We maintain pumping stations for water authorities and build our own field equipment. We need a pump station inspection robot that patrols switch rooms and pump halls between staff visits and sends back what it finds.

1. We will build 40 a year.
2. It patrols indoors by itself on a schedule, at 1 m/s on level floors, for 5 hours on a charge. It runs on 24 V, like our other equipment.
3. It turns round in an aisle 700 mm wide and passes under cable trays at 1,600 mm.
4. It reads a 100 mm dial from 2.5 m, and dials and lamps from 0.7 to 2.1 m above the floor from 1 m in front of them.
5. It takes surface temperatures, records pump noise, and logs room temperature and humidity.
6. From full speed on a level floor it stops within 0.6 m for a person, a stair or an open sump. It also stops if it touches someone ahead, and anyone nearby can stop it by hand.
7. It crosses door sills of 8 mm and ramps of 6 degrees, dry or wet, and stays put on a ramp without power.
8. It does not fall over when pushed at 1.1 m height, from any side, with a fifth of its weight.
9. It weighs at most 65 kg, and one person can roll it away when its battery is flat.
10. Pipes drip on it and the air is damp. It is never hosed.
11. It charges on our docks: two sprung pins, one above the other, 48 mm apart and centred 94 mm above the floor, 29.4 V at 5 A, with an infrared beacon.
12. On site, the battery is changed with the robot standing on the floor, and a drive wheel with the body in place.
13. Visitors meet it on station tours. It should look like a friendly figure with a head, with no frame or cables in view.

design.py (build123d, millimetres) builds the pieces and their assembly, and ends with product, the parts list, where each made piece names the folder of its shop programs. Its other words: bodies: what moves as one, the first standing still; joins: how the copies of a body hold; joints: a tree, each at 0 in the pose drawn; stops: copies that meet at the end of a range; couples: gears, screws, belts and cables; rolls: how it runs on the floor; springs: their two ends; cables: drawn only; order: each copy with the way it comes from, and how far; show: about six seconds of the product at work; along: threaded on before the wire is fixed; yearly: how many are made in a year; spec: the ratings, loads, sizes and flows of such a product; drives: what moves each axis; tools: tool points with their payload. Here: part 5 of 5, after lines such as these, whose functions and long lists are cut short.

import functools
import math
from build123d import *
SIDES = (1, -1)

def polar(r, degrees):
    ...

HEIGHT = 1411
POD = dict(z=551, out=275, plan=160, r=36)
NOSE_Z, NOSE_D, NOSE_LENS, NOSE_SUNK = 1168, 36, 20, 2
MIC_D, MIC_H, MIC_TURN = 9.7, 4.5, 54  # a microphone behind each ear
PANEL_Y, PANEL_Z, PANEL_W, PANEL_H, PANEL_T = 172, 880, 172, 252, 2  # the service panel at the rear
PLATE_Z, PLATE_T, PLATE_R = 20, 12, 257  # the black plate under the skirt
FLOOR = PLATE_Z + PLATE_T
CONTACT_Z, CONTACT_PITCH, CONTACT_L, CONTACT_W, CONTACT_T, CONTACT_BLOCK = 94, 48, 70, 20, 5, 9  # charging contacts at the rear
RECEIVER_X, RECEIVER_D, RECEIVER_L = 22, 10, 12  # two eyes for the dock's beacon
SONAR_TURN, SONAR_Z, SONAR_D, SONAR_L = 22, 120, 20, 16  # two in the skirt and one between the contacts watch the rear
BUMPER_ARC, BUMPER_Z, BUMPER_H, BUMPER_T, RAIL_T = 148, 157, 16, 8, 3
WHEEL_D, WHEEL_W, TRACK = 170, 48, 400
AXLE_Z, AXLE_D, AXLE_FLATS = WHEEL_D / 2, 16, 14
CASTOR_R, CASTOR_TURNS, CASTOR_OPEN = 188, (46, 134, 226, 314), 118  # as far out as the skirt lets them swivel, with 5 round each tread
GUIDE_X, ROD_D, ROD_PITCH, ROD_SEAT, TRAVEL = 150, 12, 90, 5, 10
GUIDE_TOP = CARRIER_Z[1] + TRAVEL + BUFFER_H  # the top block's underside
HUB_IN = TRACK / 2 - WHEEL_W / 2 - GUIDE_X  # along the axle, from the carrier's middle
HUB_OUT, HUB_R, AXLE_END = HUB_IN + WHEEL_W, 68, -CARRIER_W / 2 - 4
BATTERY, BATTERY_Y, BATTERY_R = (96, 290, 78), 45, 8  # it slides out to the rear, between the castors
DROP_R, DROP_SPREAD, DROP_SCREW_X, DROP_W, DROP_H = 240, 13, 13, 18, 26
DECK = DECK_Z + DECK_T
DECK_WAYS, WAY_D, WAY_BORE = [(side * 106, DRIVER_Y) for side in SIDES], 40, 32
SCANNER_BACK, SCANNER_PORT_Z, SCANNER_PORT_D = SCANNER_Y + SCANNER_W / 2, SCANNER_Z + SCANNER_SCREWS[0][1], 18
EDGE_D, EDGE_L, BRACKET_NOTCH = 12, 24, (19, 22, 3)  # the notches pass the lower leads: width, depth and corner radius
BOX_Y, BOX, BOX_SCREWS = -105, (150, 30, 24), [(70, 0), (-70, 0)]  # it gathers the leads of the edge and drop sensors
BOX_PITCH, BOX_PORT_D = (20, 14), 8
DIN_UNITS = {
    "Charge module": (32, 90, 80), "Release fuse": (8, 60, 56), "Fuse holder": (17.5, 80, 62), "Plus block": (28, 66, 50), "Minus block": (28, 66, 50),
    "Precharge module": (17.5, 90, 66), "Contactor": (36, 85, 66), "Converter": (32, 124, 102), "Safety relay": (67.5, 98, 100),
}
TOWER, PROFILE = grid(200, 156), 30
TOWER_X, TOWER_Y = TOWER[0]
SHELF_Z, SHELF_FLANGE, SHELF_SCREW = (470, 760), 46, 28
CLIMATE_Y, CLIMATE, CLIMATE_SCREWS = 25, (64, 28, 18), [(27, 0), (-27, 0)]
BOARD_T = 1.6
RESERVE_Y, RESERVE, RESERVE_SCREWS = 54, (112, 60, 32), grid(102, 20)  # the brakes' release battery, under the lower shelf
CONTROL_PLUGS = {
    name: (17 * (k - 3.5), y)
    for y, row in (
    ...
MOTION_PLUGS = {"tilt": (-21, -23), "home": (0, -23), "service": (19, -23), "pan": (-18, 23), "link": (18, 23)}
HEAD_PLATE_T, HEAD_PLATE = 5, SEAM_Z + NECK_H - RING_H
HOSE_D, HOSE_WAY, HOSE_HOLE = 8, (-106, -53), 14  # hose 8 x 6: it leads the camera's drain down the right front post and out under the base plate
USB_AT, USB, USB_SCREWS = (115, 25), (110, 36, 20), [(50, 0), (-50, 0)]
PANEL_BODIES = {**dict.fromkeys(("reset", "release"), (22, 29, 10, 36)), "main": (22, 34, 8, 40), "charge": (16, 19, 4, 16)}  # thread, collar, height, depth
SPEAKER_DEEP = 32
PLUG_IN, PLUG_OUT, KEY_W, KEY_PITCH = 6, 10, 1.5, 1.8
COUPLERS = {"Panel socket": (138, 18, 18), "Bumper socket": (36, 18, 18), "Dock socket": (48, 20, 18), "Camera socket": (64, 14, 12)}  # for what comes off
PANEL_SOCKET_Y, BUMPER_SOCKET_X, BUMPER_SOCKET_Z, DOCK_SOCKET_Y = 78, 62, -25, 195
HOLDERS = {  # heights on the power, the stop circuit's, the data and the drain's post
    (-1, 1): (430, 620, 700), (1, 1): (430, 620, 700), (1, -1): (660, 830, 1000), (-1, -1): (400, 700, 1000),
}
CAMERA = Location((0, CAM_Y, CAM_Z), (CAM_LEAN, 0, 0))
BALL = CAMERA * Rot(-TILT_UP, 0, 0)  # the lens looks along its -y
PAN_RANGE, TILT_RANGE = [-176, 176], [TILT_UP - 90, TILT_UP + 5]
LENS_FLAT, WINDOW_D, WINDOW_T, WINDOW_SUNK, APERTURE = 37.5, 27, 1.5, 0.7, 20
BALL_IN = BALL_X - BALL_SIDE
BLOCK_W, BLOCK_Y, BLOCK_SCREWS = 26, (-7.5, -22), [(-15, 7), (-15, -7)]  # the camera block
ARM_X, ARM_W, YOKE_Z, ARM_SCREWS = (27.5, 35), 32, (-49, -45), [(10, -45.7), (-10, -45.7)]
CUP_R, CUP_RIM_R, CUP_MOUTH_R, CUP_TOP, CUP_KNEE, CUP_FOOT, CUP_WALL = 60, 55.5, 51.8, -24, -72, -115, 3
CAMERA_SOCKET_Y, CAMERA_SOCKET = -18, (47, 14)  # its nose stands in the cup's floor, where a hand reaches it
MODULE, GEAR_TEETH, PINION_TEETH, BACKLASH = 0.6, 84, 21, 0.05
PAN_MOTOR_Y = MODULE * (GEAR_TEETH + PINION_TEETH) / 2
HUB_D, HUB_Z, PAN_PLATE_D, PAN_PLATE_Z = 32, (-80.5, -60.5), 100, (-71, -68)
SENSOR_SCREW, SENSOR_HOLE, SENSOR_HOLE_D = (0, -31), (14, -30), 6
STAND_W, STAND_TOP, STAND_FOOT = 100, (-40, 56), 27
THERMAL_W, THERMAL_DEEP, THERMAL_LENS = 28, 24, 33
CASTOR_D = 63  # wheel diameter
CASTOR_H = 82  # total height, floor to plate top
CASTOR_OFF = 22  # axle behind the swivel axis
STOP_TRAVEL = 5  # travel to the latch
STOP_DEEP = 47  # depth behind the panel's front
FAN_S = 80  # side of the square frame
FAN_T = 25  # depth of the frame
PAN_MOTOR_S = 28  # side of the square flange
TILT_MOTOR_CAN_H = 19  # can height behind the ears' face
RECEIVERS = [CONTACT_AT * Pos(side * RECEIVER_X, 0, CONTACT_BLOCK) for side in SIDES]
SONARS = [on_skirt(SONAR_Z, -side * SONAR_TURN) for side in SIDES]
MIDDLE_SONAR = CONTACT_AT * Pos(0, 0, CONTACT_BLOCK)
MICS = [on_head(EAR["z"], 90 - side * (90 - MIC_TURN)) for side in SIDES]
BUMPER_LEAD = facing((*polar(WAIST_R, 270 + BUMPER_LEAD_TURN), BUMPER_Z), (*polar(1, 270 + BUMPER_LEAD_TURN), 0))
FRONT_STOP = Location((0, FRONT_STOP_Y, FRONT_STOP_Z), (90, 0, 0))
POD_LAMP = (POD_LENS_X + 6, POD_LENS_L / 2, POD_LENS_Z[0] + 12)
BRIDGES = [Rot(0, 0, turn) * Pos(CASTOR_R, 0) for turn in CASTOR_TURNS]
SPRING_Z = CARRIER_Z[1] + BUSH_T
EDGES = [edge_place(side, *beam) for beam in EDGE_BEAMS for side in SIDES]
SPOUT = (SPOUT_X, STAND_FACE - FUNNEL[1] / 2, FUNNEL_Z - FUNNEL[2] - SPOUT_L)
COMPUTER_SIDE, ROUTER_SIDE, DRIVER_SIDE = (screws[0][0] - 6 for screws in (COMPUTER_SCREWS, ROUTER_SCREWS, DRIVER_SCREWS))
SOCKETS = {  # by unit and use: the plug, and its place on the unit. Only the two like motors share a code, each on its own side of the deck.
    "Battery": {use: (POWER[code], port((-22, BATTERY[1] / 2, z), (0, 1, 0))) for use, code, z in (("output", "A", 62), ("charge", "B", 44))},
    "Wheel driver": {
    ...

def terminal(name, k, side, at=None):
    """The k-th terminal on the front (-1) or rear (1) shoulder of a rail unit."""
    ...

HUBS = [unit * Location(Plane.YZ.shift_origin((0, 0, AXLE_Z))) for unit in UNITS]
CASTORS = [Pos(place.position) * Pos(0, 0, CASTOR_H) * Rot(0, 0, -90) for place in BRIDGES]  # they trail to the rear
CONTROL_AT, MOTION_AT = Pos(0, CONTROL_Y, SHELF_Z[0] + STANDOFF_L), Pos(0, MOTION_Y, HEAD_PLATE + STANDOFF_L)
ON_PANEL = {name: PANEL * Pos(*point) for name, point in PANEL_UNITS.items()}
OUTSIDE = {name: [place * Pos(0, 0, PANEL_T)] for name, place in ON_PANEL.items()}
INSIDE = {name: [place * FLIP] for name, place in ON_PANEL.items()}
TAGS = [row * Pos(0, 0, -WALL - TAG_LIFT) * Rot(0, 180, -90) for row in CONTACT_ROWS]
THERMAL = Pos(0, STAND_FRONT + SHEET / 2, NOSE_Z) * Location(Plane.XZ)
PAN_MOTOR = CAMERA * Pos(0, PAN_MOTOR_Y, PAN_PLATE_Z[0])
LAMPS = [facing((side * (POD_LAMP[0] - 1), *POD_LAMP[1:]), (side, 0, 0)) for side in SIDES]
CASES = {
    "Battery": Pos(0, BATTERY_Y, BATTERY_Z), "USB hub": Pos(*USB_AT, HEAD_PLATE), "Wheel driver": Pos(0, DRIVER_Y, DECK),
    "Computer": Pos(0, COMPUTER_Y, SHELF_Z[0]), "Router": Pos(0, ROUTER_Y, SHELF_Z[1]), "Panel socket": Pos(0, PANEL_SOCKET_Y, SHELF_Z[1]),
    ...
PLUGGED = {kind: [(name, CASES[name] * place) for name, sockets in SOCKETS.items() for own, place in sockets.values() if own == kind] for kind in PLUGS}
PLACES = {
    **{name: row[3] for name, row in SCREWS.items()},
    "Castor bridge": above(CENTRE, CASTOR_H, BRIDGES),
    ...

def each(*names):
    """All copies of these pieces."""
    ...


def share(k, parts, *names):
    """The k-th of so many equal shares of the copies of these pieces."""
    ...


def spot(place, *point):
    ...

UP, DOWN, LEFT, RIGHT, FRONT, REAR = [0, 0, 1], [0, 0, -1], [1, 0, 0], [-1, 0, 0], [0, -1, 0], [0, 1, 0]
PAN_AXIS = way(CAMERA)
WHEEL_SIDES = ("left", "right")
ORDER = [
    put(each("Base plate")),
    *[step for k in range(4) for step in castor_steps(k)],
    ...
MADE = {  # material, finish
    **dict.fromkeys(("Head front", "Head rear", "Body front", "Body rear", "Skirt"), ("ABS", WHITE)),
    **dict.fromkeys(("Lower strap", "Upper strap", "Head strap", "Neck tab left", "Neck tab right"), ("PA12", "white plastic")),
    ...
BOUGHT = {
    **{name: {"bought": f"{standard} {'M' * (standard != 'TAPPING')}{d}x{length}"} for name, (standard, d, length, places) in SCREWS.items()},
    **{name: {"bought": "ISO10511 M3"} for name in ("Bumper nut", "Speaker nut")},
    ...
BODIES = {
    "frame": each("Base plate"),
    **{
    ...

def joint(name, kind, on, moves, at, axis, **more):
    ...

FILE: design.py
JOINTS = [
    *[joint(f"{side} suspension", "slide", "frame", f"{side} carrier", spot(hub), UP, range=[-TRAVEL, TRAVEL]) for side, hub in zip(WHEEL_SIDES, HUBS)],
    *[joint(f"{side} wheel", "hinge", f"{side} carrier", f"{side} wheel", spot(hub, 0, 0, HUB_IN + WHEEL_W / 2), LEFT) for side, hub in zip(WHEEL_SIDES, HUBS)],
    *[joint(f"castor swivel {k}", "hinge", "frame", f"castor fork {k}", spot(place), UP) for k, place in enumerate(CASTORS, 1)],
    *[
        joint(f"castor wheel {k}", "hinge", f"castor fork {k}", f"castor wheel {k}", spot(place, -CASTOR_OFF, 0, CASTOR_D / 2 - CASTOR_H), LEFT)
        for k, place in enumerate(CASTORS, 1)
    ],
    joint("pan", "hinge", "frame", "yoke", spot(CAMERA, 0, 0, HUB_Z[1]), PAN_AXIS, range=PAN_RANGE),
    joint("pan rotor", "hinge", "frame", "pan rotor", spot(PAN_MOTOR), PAN_AXIS),
    joint("tilt", "hinge", "yoke", "ball", spot(CAMERA), LEFT, range=TILT_RANGE),
    joint("fan", "hinge", "frame", "fan rotor", spot(INSIDE["fan"][0], 0, 0, FAN_T / 2), REAR),
    *[
        joint(name, "slide", "frame", head, spot(place), source, range=[0, STOP_TRAVEL], holds_by=share(k, 2, "Stop button head", "Stop button body"))
        for k, (name, head, place, source) in enumerate(
            (("stop button", "stop head", OUTSIDE["stop"][0], FRONT), ("front stop button", "front stop head", FRONT_STOP, REAR))
        )
    ],
]


def joined(kind, first, *others):
    """Each copy of the first piece with the other pieces: with the copy of its own number, where there are as many."""
    return [[a, b, kind] for other in others for k, a in enumerate(each(first)) for b in [each(other)[k * len(each(other)) // len(each(first))]]]


JOINS = [
    *joined("glue", "Body front", "Body rear"),
    *joined("glue", "Head front", "Head rear"),
    *[row for name in ("Lower strap", "Upper strap", "Neck tab left", "Neck tab right") for row in joined("glue", name, "Body front", "Body rear")],
    *joined("glue", "Head strap", "Head front", "Head rear"),
    *[row for k, side in enumerate(WHEEL_SIDES) for row in ([f"Pod lens {side}-1", "Body rear-1", "glue"], [f"Status lamp-{k + 1}", f"Pod lens {side}-1", "glue"])],
    *joined("glue", "Bumper edge", "Bumper rail"),
    *joined("glue", "Stop housing", "Body front"),
    *joined("glue", "Nose ring", "Head front"),
    *joined("glue", "Nose window", "Nose ring"),
    *joined("glue", "Microphone", "Head rear"),
    *joined("glue", "Camera window", "Camera ball"),
    *[[copy, "Battery cover-1" if k else "Contact block-1", "glue"] for k, copy in enumerate(each("Battery pad"))],  # self-adhesive
    *joined("glue", "Stop ring", "Base plate"),
    *joined("glue", "Dock receiver", "Contact block"),
    *[[copy, f"{name}-1", "glue"] for copy, name in zip(each("Sonar"), ("Skirt", "Skirt", "Contact block"))],
    *joined("glue", "Sight tube", "Deck"),
    *joined("glue", "Well sleeve", "Head front"),
    *joined("glue", "Well seal", "Well sleeve"),
    *joined("glue", "Drip disc", "Yoke"),
    *joined("glue", "Edge sensor", "Sensor mount"),
    *joined("glue", "Edge trim", "Deck"),
    *[row for name in DIN_UNITS for row in joined("snap", name, "Mounting rail")],
    *joined("clamp", "End clamp", "Mounting rail"),
    *joined("glue", "Spindle sleeve", "Pan spindle"),
    *joined("glue", "Trunnion sleeve", "Ball lid"),
    *[[copy, f"{name}-1", "snap"] for kind, rows in PLUGGED.items() for copy, (name, place) in zip(each(kind), rows)],
    *[[copy, f"Tower post-{TOWER.index((a * TOWER_X, b * TOWER_Y)) + 1}", "clamp"] for k, (a, b) in enumerate(HOLDERS) for copy in share(k, len(HOLDERS), "Cable holder")],
    *joined("press", "Pan stop pin", "Pan plate"),
    *joined("press", "Shelf nut", "Shelf"),
    *joined("press", "Stand nut", "Camera stand"),
    *joined("press", "Upper bush", "Wheel carrier"),
    *joined("press", "Lower bush", "Wheel carrier"),
    *joined("press", "Panel insert", "Body rear"),
    *joined("press", "Skirt insert", "Skirt"),
    *joined("press", "Mount insert", "Sensor mount"),
    *joined("press", "Ball insert", "Camera ball"),
    *joined("press", "Arm insert", "Drive arm"),
    *joined("press", "Cup insert", "Camera cup"),
    *[[copy, f"Neck tab {side}-1", "press"] for k, side in enumerate(WHEEL_SIDES) for copy in share(k, 2, "Head insert")],
    ["Pan outer ring-1", "Pan plate-1", "press"],
    ["Pan outer ring-2", "Pan plate-1", "glue"],  # medium-strength retaining compound on the bare seat, cured before the home sensor is fitted
    *joined("press", "Pan inner ring", "Pan spindle"),
    *joined("glue", "Tilt outer ring", "Yoke"),
    *joined("press", "Tilt inner ring", "Ball lid"),
]

# Harness

BEND = 3.3  # a cable's bend radius over its diameter


def cable(d, colour, *corners):
    """A cable along straight runs with round corners; a corner is a point on the frame, or (body, point)."""
    bodies, points = zip(*[(row[0], Vector(row[1])) if isinstance(row[0], str) else ("frame", Vector(row)) for row in corners])
    ways = [(b - a).normalized() for a, b in zip(points, points[1:])]
    through = [(bodies[0], points[0], ways[0])]
    for body, point, u, v in zip(bodies[1:], points[1:], ways, ways[1:]):
        half = math.radians(u.get_angle(v)) / 2
        reach, bulge = BEND * d * math.tan(half), BEND * d * (1 / math.cos(half) - 1)
        through += [(body, point - u * reach, u), (body, point + (v - u).normalized() * bulge, (u + v).normalized()), (body, point + v * reach, v)]
    through.append((bodies[-1], points[-1], ways[-1]))
    return {"d": d, "finish": f"{colour} rubber", "through": [[body, [round(c, 2) for c in point], [round(c, 3) for c in heading]] for body, point, heading in through]}


def rise(point, z):
    """A point, and the corner straight above or below it."""
    return [point, (*point[:2], z)]


def fall(point, z):
    return rise(point, z)[::-1]


def lane(x, y, start, end):
    """An upright run."""
    return [(x, y, start), (x, y, end)]


def hop(start, end, z):
    """From one upright terminal over to another."""
    return [*rise(start, z), *fall(end, z)]


def control(name, aside=0):
    return spot(CONTROL_AT * Pos(aside, 0), *CONTROL_PLUGS[name], BOARD_T)


def motion(name):
    return spot(MOTION_AT, *MOTION_PLUGS[name], BOARD_T)


def lead(name, use, out, aside=0):
    """Where a cable leaves a plug, and the corner so far out from there."""
    return [spot(CASES[name] * SOCKETS[name][use][1], aside, 0, PLUG_OUT + z) for z in (0, out)]


def upright(name, use, z, out=20, aside=0):
    """Out of a plug, then up or down to a height."""
    start, corner = lead(name, use, out, aside)
    return [start, *rise(corner, z)]


def to_head(use, z):
    """Up the data post and through the head plate."""
    x, y = RISERS[use]
    return [*lane(x, y, 630, 1025), *lane(x, y + 12, 1065, z)]


def panel_lead(start, use, aside=0, turn_z=PANEL_Z - 50):
    """From the service panel to its plug, in a loop that lets the panel come 150 off."""
    end = lead("Panel socket", use, 0, aside)[0]
    return [*start, (start[-1][0], CLIMATE_Y, start[-1][2]), (end[0], CLIMATE_Y, turn_z), *fall(end, turn_z)]


def behind(name, deep, aside=0):
    """The back of a unit on the service panel."""
    return [spot(OUTSIDE[name][0], aside, 0, -deep)]


def down_post(use, riser, end, aside=0, level=0):
    """From the back of the panel's socket, down one of the posts."""
    (x, y), (wide, high) = RISERS[riser], COUPLERS["Panel socket"][1:]
    start = spot(CASES["Panel socket"], SOCKETS["Panel socket"][use][1].position.X + aside, -wide / 2, high / 2 + level)
    return [start, (start[0], y, start[2]), *lane(x, y, start[2], end)]


def behind_shelf(name, end, aside=0):
    """From a plug of the control board, down behind the shelf."""
    start = control(name, aside)
    return [*rise(start, start[2] + 30), *lane(start[0], TOWER_Y + PROFILE, start[2] + 30, end)]


def box_port(side, column, row):
    """A port of the sensor box: its column from the middle outward, and its row, front (-1) or rear (1)."""
    return side * (column + 0.5) * BOX_PITCH[0], BOX_Y + row * BOX_PITCH[1] / 2, DECK + BOX[2]


def drop_lead(place):
    """From a drop sensor's inner face over the deck to the box; those from the rear pass between the rail and the mudguard."""
    x, y, _ = place.position
    side, outer, row = math.copysign(1, x), abs(x) > abs(y), math.copysign(1, y)
    end, z = box_port(side, 1 + (outer == (y < 0)), row), DECK + BOX[2] + 16 + 7 * (outer and y > 0)
    start = [spot(place, 0, DROP_W / 2 + out, DROP_H - 8) for out in (0, 12)]
    lane_x = side * (GUIDE_X + 6 * outer)
    run = [(lane_x, start[1][1] - 30, start[1][2]), (lane_x, end[1], z)] if y > 0 else [(side * (130 if outer else 70), end[1] - 36 * (not outer), z)]
    return [*start, *run, *fall(end, z)]


def edge_lead(k):
    start, corner = (spot(EDGES[k], 0, 0, -EDGE_L - z) for z in (0, 26))
    return [start, corner, *fall(box_port(SIDES[k % 2], 0, SIDES[k // 2]), corner[2])]


def scanner_lead(x, z, y, top, end):
    """Out of the scanner's back, up behind its bracket and over to a terminal."""
    return [(x, SCANNER_BACK, SCANNER_PORT_Z + z), *lane(x, y, SCANNER_PORT_Z + z, top), *fall(end, top)]


def to_driver(start, use, z):
    """From an upright terminal over to a plug on the wheel driver's top."""
    return hop(start, lead("Wheel driver", use, 0)[0], z)


def through_deck(k, slot, start, end):
    """An upright run through the left (0) or the right (1) grommet, beside the wheel's lead."""
    return lane(*tuple(Vector(DECK_WAYS[k]) + polar(10, 60 + 40 * slot))[:2], start, end)


def battery_lead(use, aside, slot, end):
    """From a plug of the battery, sideways out of its path, over the castor's bridge and up through the deck."""
    start, corner = lead("Battery", use, 19 + aside, aside)
    z = corner[2] + 26
    return [start, corner, (-BATTERY[0] / 2 - 2, *corner[1:]), (-BATTERY[0] / 2 - 26, corner[1] - 6, z), *through_deck(1, slot, z, end)]


def dock_lead(aside, slot, end, level=14):
    """From the back of the dock's socket, under the deck and up through it."""
    start = spot(CASES["Dock socket"], aside, COUPLERS["Dock socket"][1] / 2, level)
    run = through_deck(1, slot, start[2], end)
    return [start, (start[0], run[0][1], start[2]), *run]


def block_lead(aside, *start):
    """From the contact block to its plug, in a loop that lets the block come 120 off."""
    end, corner = lead("Dock socket", "block", 13, aside)
    return [*start, *fall(corner, start[-1][2]), end]


def in_camera(*points, body="frame"):
    return [(body, spot(BALL if body == "ball" else CAMERA, *point)) for point in points]


def through_axes(aside):
    """Out of the trunnion, down the yoke's arm and through the spindle, where it twists."""
    x, z, down = -ARM_X[1] - 4.6, YOKE_Z[0] + 2.6, 2.2
    return [*in_camera((x, aside, 0), (x, aside, z), (down, aside, z), body="yoke"), *in_camera((down, aside, IN_CUP))]


def cup_plug(use, aside, *loop):
    """A slack loop under the pan plate, which lets the unit be held beside the cup, and its plug."""
    x = SOCKETS["Camera socket"][use][1].position.X + aside
    return [*in_camera(*loop, (x, CAMERA_SOCKET_Y, loop[-1][2])), lead("Camera socket", use, 0, aside)[0]]


def under_stand(use, aside=0):
    """From the back of the camera's socket."""
    x = SOCKETS["Camera socket"][use][1].position.X + aside
    return [spot(CASES["Camera socket"], x, 0, COUPLERS["Camera socket"][2] + z) for z in (0, 20)]


def wheel_lead(k):
    """From the axle's end in a slack loop, over the castor's bridge, to the deck."""
    side, (x, y) = WHEEL_SIDES[k], DECK_WAYS[k]
    axle = [(f"{side} carrier", point) for point in (spot(HUBS[k], 0, 0, AXLE_END + 10), (x, 0, AXLE_Z))]
    return [*axle, (x, 60, AXLE_Z + 45), *upright("Wheel driver", side, AXLE_Z + 25, abs(x) - DRIVER_SIDE - PLUG_OUT)[::-1]]


def ear_lead(k, use, *loop):
    """From the hub to a microphone, by a service loop that lies on the head plate."""
    start, corner = lead("USB hub", use, OVER_HUB - 6)
    return [start, corner, *[(x, y, HEAD_PLATE + 8 + 5 * k) for x, y in loop], *[spot(MICS[k], 0, 0, -deep) for deep in (40, MIC_H + 0.3)]]


OVER_HEAD_PLATE, IN_CUP = HEAD_PLATE + 45, CUP_FOOT + 9
OVER_HUB = NOSE_Z - HEAD_PLATE - USB[2] - PLUG_OUT
RISERS = {  # where each cable lies in the holders on the posts
    **{"fused": (-93, 55), "switched": (-99, 51), "charge": (-107, 48), "pilot": (-104, 59), "router": (-101, 44), "speaker": (-92, 45), "release": (-109, 55)},
    **{"stop": (94, 55), "reset": (100, 51), "fan": (107, 47), "climate": (98, 44), "brakes": (90, 49)},
    **{"network": (94, -57), "head": (104, -51), "link": (92, -48)},
}

# Rails
#   24 V, 25 A: battery > fuse > main switch > plus block; the battery's minus > minus block.
#   The plus block's outputs have their own fuses: 20 A for the drives, 7.5 A for the converter, and 2 A each for the safety relay, the scanner, the
#     wheel driver's logic and the precharge.
#   24 V for the drives, 20 A at peak torque: plus block > contactor > wheel driver (2 x 15 A rated) > the hub motors, each by one cable with its
#     phases, Hall sensors, encoder and brake coil (0.33 A from the driver's brake output). The precharge module fills the driver's capacitors through
#     22 ohm (1.3 A), and the contactor closes when they are 95% full (15 A). The driver's logic has its own supply and stays awake.
#   The brakes close whenever the driver stands or loses its supply. They give 2 x 4 N m, 94 N, against 68 N of gravity on 7 degrees, and the driver
#     brakes no harder, so the rear castors stay down. On slopes up to 1.5 degrees it stops from 1 m/s in 0.45 m, of which 0.09 m is reaction. Map and
#     gyro keep it to 0.3 m/s on steeper ones, up to 7 degrees, where it stops in 0.13 m; from 1 m/s it would take 1.17 m, still within the field.
#   Brake release, 0.7 A: the battery's charge line, which is live ahead of the main switch and from the hand charger > release fuse > release battery,
#     which is charged from there and works on when the line is dead > release button >
#     the driver's release input, which reaches the two coils by diodes. While it is held, the robot rolls with about 15 N.
#   24 V, 0.7 A: safety relay, scanner, and through the sensor box four edge and eight drop sensors. Its inputs: two stop buttons (2 NC each), the reset
#     button, the bumper edge, the scanner's OSSD pair, the twelve floor sensors, both encoders, the contactor's mirror contact, and the charging
#     socket's pilot pins, which the charger's plug bridges. Its outputs: the driver's quick stop and its two safe torque off channels, the scanner's
#     field pairs, the precharge and the contactor. A broken or shorted lead, or an output pair that is not complementary, stops the robot.
#   Every trip opens the quick stop and, at standstill or after 0.9 s, takes the torque off. Stop buttons, bumper and pilot pins also drop the contactor
#     and need the reset button, which the relay takes only while the mirror contact shows the contactor open. After the scanner it restarts by itself.
#   The relay, not the program, chooses the field by the encoders: 0.02 m past the bumper when it stands or turns on the spot,
#     0.1 m up to 0.1 m/s, 0.35 m up to 0.3 m/s, 1.2 m above. It holds
#     reversing and turning on the spot to 0.1 m/s (15 mm to stop), and after a floor sensor's trip lets the robot only creep back the way it came.
#   The edge sensors see a stair or sump 0.74 m ahead in the track of every wheel, against a stop of 0.45 m. Reversing or turning, a drop sensor crosses
#     any straight edge 40 mm or more before a wheel does. The three sonars' cones join 0.13 m behind the skirt; two receivers lead it to its dock.
#   12 V, 10 A from the converter: computer (2.1 A), router (0.4 A, its four antennas screwed on it), control board (1.3 A in all).
#   Control board, 5 V and 3.3 V of its own: CAN to the wheel driver; RS-232 (MAX3232) to the computer; RS-485 (MAX3485) to the climate sensor, the
#     three sonars, the battery's gauge and the safety relay's diagnosis port; inputs for the relay's signal contact, the charge module's two contacts
#     and two dock receivers; switched outputs for the fan and two lamps.
#   Camera board, 12 V and CAN from the control board, 5 V of its own: A4988 for the pan motor (0.67 A a phase), four MOSFETs for the tilt motor (0.1
#     A), an input for the home sensor. Both axes come up to a preset from the same side, which takes out their gears' backlash.
#   Computer: Ethernet to the scanner and the router, the speaker, and USB with 5 V to the hub in the head, which serves the camera block, the thermal
#     imager and two microphones.
#   Charging, 29.4 V 5 A: the dock's contacts or the panel's socket > a fuse and a diode each in the charge module > the battery's charge input.
#     Neither the battery nor the other charger can make the contacts live.
# The camera's leads go through trunnion and spindle with bare crimp contacts, which then snap into their plugs.
# They are bedded in silicone where they enter the spindle, which keeps drips out of its bore.
CABLES = [
    # battery, main switch and drives
    cable(4, "red", *battery_lead("output", -5, 0, 262), (-72, 115, 262), *fall(terminal("Fuse holder", 0, -1), 262)),
    cable(4, "black", *battery_lead("output", 5, 1, 247), (-52, 115, 247), *fall(terminal("Minus block", 0, -1), 247)),
    *[cable(4, "red", *panel_lead(behind("main", PANEL_BODIES["main"][3], 4 * side), "main", -4 * side)) for side in SIDES],
    cable(4, "red", *down_post("main", "fused", 310, -4), *fall(terminal("Fuse holder", 0, 1), 275)),
    cable(4, "red", *down_post("main", "switched", 335, 4), *fall(terminal("Plus block", 0, 1), 285)),
    cable(4, "red", *hop(terminal("Plus block", 3, 1), terminal("Contactor", 0, 1), 268)),
    cable(4, "red", *upright("Wheel driver", "supply", 255, 15, 5), *fall(terminal("Contactor", 2, 1), 255)),
    cable(4, "black", *upright("Wheel driver", "supply", 240, 15, -5), *fall(terminal("Minus block", 1, 1), 240)),
    cable(2.4, "red", *hop(terminal("Plus block", 3, -1), terminal("Precharge module", 0, -1), 256)),
    cable(2.4, "red", *hop(terminal("Precharge module", 1, 1), terminal("Contactor", 3, 1), 276)),
    cable(2.4, "red", *to_driver(terminal("Plus block", 2, 1), "logic", 232)),
    *[cable(6, "black", *wheel_lead(k)) for k in range(2)],
    # brake release
    cable(2.4, "red", *hop(terminal("Charge module", 2, -1), terminal("Release fuse", 0, -1), 268)),
    cable(2.4, "red", *hop(terminal("Release fuse", 0, 1), spot(CASES["Release battery"], -40, 10, RESERVE[2]), 395)),
    cable(2.4, "black", *hop(spot(CASES["Release battery"], 0, 0, RESERVE[2]), terminal("Minus block", 3, 1), 410)),
    cable(2.4, "red", *down_post("release", "release", 405, -3, 6), (-118, 32, 405), *fall(spot(CASES["Release battery"], -40, 22, RESERVE[2]), 405)),
    cable(3.5, "grey", *panel_lead(behind("release", PANEL_BODIES["release"][3]), "release", turn_z=PANEL_Z - 35)),
    cable(2.4, "red", *down_post("release", "brakes", 405, 3, 6), (-5, 98, 405), (-5, 150, 330), *fall(lead("Wheel driver", "release", 0)[0], 250)),
    # stop circuit
    cable(2.4, "red", *hop(terminal("Plus block", 0, -1), terminal("Safety relay", 4, -1), 324)),
    cable(2.4, "black", *hop(terminal("Minus block", 1, -1), terminal("Safety relay", 3, -1), 316)),
    cable(3, "grey", *hop(terminal("Safety relay", 2, -1), terminal("Precharge module", 1, -1), 300)),
    cable(3, "grey", *hop(terminal("Safety relay", 1, -1), terminal("Contactor", 3, -1), 294)),  # its coil
    cable(3, "yellow", *hop(terminal("Safety relay", 0, -1), terminal("Contactor", 4, -1), 286)),  # its mirror contact
    cable(4, "grey", *to_driver(terminal("Safety relay", 0, 1), "encoders", 284)),
    cable(4, "yellow", *to_driver(terminal("Safety relay", 1, 1), "stop", 292)),  # quick stop and safe torque off
    cable(4, "yellow", *panel_lead(behind("stop", STOP_DEEP, -5), "buttons", -3)),
    cable(3.5, "grey", *panel_lead(behind("reset", PANEL_BODIES["reset"][3]), "buttons", 3)),
    cable(4, "yellow", *down_post("buttons", "stop", 345, -3), *fall(terminal("Safety relay", 3, 1), 300)),
    cable(3.5, "grey", *down_post("buttons", "reset", 330, 3), *fall(terminal("Safety relay", 4, 1), 288)),
    cable(
        3, "yellow", spot(BUMPER_LEAD, 0, 0, RAIL_T + 0.6), *rise(spot(BUMPER_LEAD, 0, 0, -18), 205), (185, 90, 300),
        *upright("Bumper socket", "edge", 380, 25, -3)[::-1],
    ),
    cable(  # the front stop button, in the bumper's plug
        4, "yellow", *rise(spot(FRONT_STOP, 5, -13, 8 - STOP_DEEP), 480), (160, -100, 400), (165, 90, 345),
        *upright("Bumper socket", "edge", 395, 25, 3)[::-1],
    ),
    cable(4, "yellow", *rise(spot(CASES["Bumper socket"], 0, 9, 9), 390), (BUMPER_SOCKET_X, 30, 390), *fall(terminal("Safety relay", 6, 1), 310)),
    cable(2.4, "yellow", *down_post("charge", "pilot", 385, 6, -5), *fall(terminal("Safety relay", 7, -1), 360)),
    cable(2.4, "red", *scanner_lead(-5, -2, -139, 284, terminal("Plus block", 2, -1))),
    cable(2.4, "black", *scanner_lead(-2, -5, -132, 274, terminal("Minus block", 3, -1))),
    cable(4.5, "yellow", *scanner_lead(3.5, -3, -130, 306, terminal("Safety relay", 5, -1))),  # OSSD pair and field pairs
    *[cable(3, "grey", *drop_lead(place)) for place in PLACES["Drop sensor"]],
    *[cable(3, "grey", *edge_lead(k)) for k in range(len(EDGES))],
    cable(6, "yellow", (50, BOX_Y + BOX[1] / 2, DECK + 12), *lane(50, -68, DECK + 12, 335), *fall(terminal("Safety relay", 6, -1), 335)),
    # 12 V
    cable(3, "red", *hop(terminal("Plus block", 1, -1), terminal("Converter", 1, -1), 308)),
    cable(3, "black", *hop(terminal("Minus block", 2, -1), terminal("Converter", 0, -1), 280)),
    cable(4, "black", *upright("Computer", "supply", 345), *fall(terminal("Converter", 0, 1), 345)),
    cable(4, "black", *lead("Router", "supply", 39), *lane(*RISERS["router"], SHELF_Z[1] + 15, 355), *fall(terminal("Converter", 1, 1), 355)),
    cable(4, "black", *rise(control("supply"), 520), *lane(-92, 18, 520, 365), *fall(terminal("Converter", 2, 1), 365)),
    # control board
    cable(3.5, "grey", *behind_shelf("stop", 340), (70, 56, 320), *fall(terminal("Safety relay", 2, 1), 306)),
    cable(4, "purple", *behind_shelf("can", 330), *lead("Wheel driver", "can", 40)[::-1]),
    *[
        cable(3, "grey", *behind_shelf("sonar", 350, 3.5 * SIDES[k]), *through_deck(k, 2, 270, SONAR_Z + 20), *[spot(place, 0, 0, -SONAR_L - z) for z in (18, 0)])
        for k, place in enumerate(SONARS)
    ],
    cable(3, "grey", *dock_lead(0, 6, 310, 8), (0, 130, 310), *behind_shelf("sonar", 310)[::-1]),
    cable(3, "grey", *battery_lead("output", 0, 3, 290), *behind_shelf("gauge", 365)[::-1]),
    cable(3, "grey", *rise(control("climate"), 585), *lane(*RISERS["climate"], 585, 800), *fall((0, CLIMATE_Y, SHELF_Z[1] + CLIMATE[2]), 800)),
    cable(3, "black", *panel_lead([spot(INSIDE["fan"][0], 0, -FAN_S / 2 - y, FAN_T / 2) for y in (-0.2, 14)], "fan and speaker", 2)),
    cable(3, "black", *down_post("fan and speaker", "fan", 560, 2), *fall(control("fan"), 560)),
    *[cable(3, "black", *rise(control(f"lamp {side}"), POD_LAMP[2]), spot(lamp, 0, 0, -4)) for side, lamp in zip(WHEEL_SIDES, LAMPS)],
    cable(3, "grey", *upright("Computer", "serial", 562), *fall(control("computer"), 562)),
    cable(4, "purple", *rise(control("camera"), 590), *to_head("link", OVER_HEAD_PLATE), *fall(motion("link"), OVER_HEAD_PLATE)),
    # pan and tilt unit, and the camera board
    cable(2.5, "black", *in_camera((0, PAN_MOTOR_Y - PAN_MOTOR_S / 2, -98)), *cup_plug("pan", 2, (0, 8, -98), (46, 8, -98), (40, -28, -92), (20, -34, -92))),
    cable(
        2, "grey", *in_camera((4, -22, -62), (*SENSOR_HOLE, -62), (*SENSOR_HOLE, -84)),
        *cup_plug("pan", -2, (46, -14, -84), (40, 10, -87), (-2, 14, -87)),
    ),
    cable(
        2, "grey", *in_camera((BALL_IN - TILT_MOTOR_CAN_H + 1, 23, 0), (-7, 23, 0), (-9, 1.3, 0), body="ball"), *through_axes(1.3),
        *cup_plug("tilt", 0, (-46, 8, IN_CUP), (-46, -14, -96), (-30, -36, -90)),
    ),
    cable(
        2.5, "black", *in_camera((-3, BLOCK_Y[0], 0), (-12, -1.5, 0), body="ball"), *through_axes(-1.5),
        *cup_plug("camera", 0, (48, 2, IN_CUP), (48, -12, -90), (32, -36, -90)),
    ),
    cable(3, "black", *under_stand("pan", 2), *fall(motion("pan"), OVER_HEAD_PLATE)),
    cable(2, "grey", *under_stand("pan", -2), *fall(motion("home"), OVER_HEAD_PLATE)),
    cable(3, "grey", *under_stand("tilt"), *fall(motion("tilt"), OVER_HEAD_PLATE)),
    # computer
    cable(5, "blue", *upright("Computer", "scanner", 380), *lane(3, -148, 380, SCANNER_PORT_Z + 3), (3, SCANNER_BACK, SCANNER_PORT_Z + 3)),
    cable(5, "blue", *upright("Computer", "network", 560), (*RISERS["network"], 630), *lead("Router", "network", 33)[::-1]),
    cable(4, "black", *upright("Computer", "head", 560), *to_head("head", NOSE_Z), *lead("USB hub", "computer", OVER_HUB)[::-1]),
    cable(2.5, "black", *lead("USB hub", "camera", OVER_HUB + 30), (75, -60, NOSE_Z + 30), *under_stand("camera")[::-1]),
    cable(3.5, "black", *lead("USB hub", "imager", OVER_HUB), (125, -90, NOSE_Z), spot(THERMAL, 70, 0, -12), spot(THERMAL, THERMAL_W / 2, 0, -12)),
    cable(3, "black", *ear_lead(0, "left ear", (135, 85), (80, 96), (-110, 96), (-110, 118), (50, 118))),
    cable(3, "black", *ear_lead(1, "right ear", (70, 84), (-62, 84), (-62, -54), (-90, -54), (-90, 10), (-120, 60))),
    cable(3, "black", *panel_lead(behind("speaker", SPEAKER_DEEP + PANEL_T, 8), "fan and speaker", -2, PANEL_Z - 20)),
    cable(3, "black", *down_post("fan and speaker", "speaker", 600, -2), *upright("Computer", "speaker", 565)[::-1]),
    # charging
    cable(3, "black", *block_lead(6, spot(TAGS[0], 0, -16, 2.9), *[spot(TAGS[0], 0, -40, z) for z in (2.9, 26)])),
    cable(3, "red", *block_lead(2, spot(TAGS[1], 0, -16, 2.9), spot(TAGS[1], 0, -40, 2.9), *rise(spot(TAGS[1], 0, -40, 28), CONTACT_Z - 5))),
    *[
        cable(2, "grey", *block_lead(-2 - 4 * k, spot(place, 0, 0, -RECEIVER_L), *rise(spot(place, 0, 0, -32), CONTACT_Z - 22)))
        for k, place in enumerate(RECEIVERS)
    ],
    cable(2, "grey", *block_lead(0, spot(MIDDLE_SONAR, 0, 0, -SONAR_L), *rise(spot(MIDDLE_SONAR, 0, 0, -26), CONTACT_Z + 16))),
    cable(4, "red", *dock_lead(4, 5, 275), (-128, 100, 275), *fall(terminal("Charge module", 0, 1), 275)),
    cable(3, "grey", *dock_lead(-4, 7, 300), *behind_shelf("dock", 340)[::-1]),
    cable(4, "black", *panel_lead(behind("charge", PANEL_BODIES["charge"][3]), "charge")),
    cable(4, "black", *down_post("charge", "charge", 350), *fall(terminal("Charge module", 1, 1), 290)),
    cable(4, "black", *battery_lead("charge", 0, 4, 285), (-140, 100, 285), (-140, 10, 285), *fall(terminal("Charge module", 0, -1), 285)),
    cable(3, "grey", *behind_shelf("charge", 330), (-76, 36, 310), *fall(terminal("Charge module", 3, 1), 295)),
    # the camera's drain hose
    cable(HOSE_D, "white", *rise(SPOUT, SPOUT[2] - 28), (-STAND_W / 2 - 20, SPOUT[1] + 2, SPOUT[2] - 40), *lane(*HOSE_WAY, HEAD_PLATE + 32, PLATE_Z)),
]

COOLING = {
    "of": "air", "bar": 0, "in": spot(ON_PANEL["fan"], 0, 24, 1), "out": spot(BRIDGES[0], 0, CASTOR_OPEN / 2 - 4, FLOOR - 4),
}  # in through the fan, out past the castors
WHEEL_SPEED = round(math.degrees(1000 / AXLE_Z))  # 1 m/s

product = {
    "name": "Pump station inspection robot",
    "yearly": 40,
    "pieces": {**{name: {"folder": name.lower().replace(" ", "_"), "material": material, "finish": finish} for name, (material, finish) in MADE.items()}, **BOUGHT},
    "bodies": BODIES,
    "joins": JOINS,
    "joints": JOINTS,
    "stops": [
        *[{"joint": f"{side} suspension", "at": TRAVEL, "between": share(k, 2, "Wheel carrier", "Buffer")} for k, side in enumerate(WHEEL_SIDES)],
        *[{"joint": f"{side} suspension", "at": -TRAVEL, "between": share(k, 2, "Lower bush", "Stop ring")[::2]} for k, side in enumerate(WHEEL_SIDES)],
        *[{"joint": "pan", "at": end, "between": each("Drive arm", "Pan stop pin")} for end in PAN_RANGE],
    ],
    "springs": [
        {"copy": copy, "from": [f"{WHEEL_SIDES[k // 2]} carrier", spot(place)], "to": ["frame", spot(place, 0, 0, GUIDE_TOP - SPRING_Z)]}
        for k, (copy, place) in enumerate(zip(each("Wheel spring"), PLACES["Wheel spring"]))
    ],
    "couples": [{"follows": "pan rotor", "drive": "pan", "ratio": -GEAR_TEETH / PINION_TEETH, "between": each("Pan pinion", "Pan gear")}],
    "rolls": {
        "along": FRONT,
        "wheels": [[f"{side} wheel", copy] for side, copy in zip(WHEEL_SIDES, each("Hub tyre"))] + [
            [f"castor wheel {k}", copy]
            for k, copy in enumerate(each("Castor wheel"), 1)
        ],
    },
    "drives": [
        *[
            {"joint": f"{side} wheel", "by": share(k, 2, "Hub stator", "Hub rotor"), "rated": 5, "peak": 12, "speed": WHEEL_SPEED, "brake": True}
            for k, side in enumerate(WHEEL_SIDES)
        ],
        {"joint": "pan", "by": each("Pan motor stator", "Pan motor shaft"), "rated": 0.15, "peak": 0.22, "speed": 60},
        {"joint": "tilt", "by": each("Tilt motor case", "Tilt motor shaft"), "rated": 0.034, "peak": 0.034, "speed": 40},
    ],
    "tools": [{"on": "Camera window-1", "at": spot(BALL, 0, -LENS_FLAT, 0), "payload_kg": 0}],  # it carries nothing but its own camera
    "cables": CABLES,
    "order": ORDER,
    "show": [
        {"move": {"roll": 600, "tilt": 70}, "seconds": 2},
        {"move": {"pan": 100}, "seconds": 1},
        {"move": {"pan": -100, "tilt": 30}, "seconds": 1.5},
        {"move": {"roll": 1000, "pan": 0, "tilt": 0}, "seconds": 1.5},
    ],
    "spec": {
        "size": [2 * POD["out"], None, HEIGHT], "grams": 55000, "volts": 24, "watts": 350, "run_hours": 5, "flows": [COOLING],
    },
}
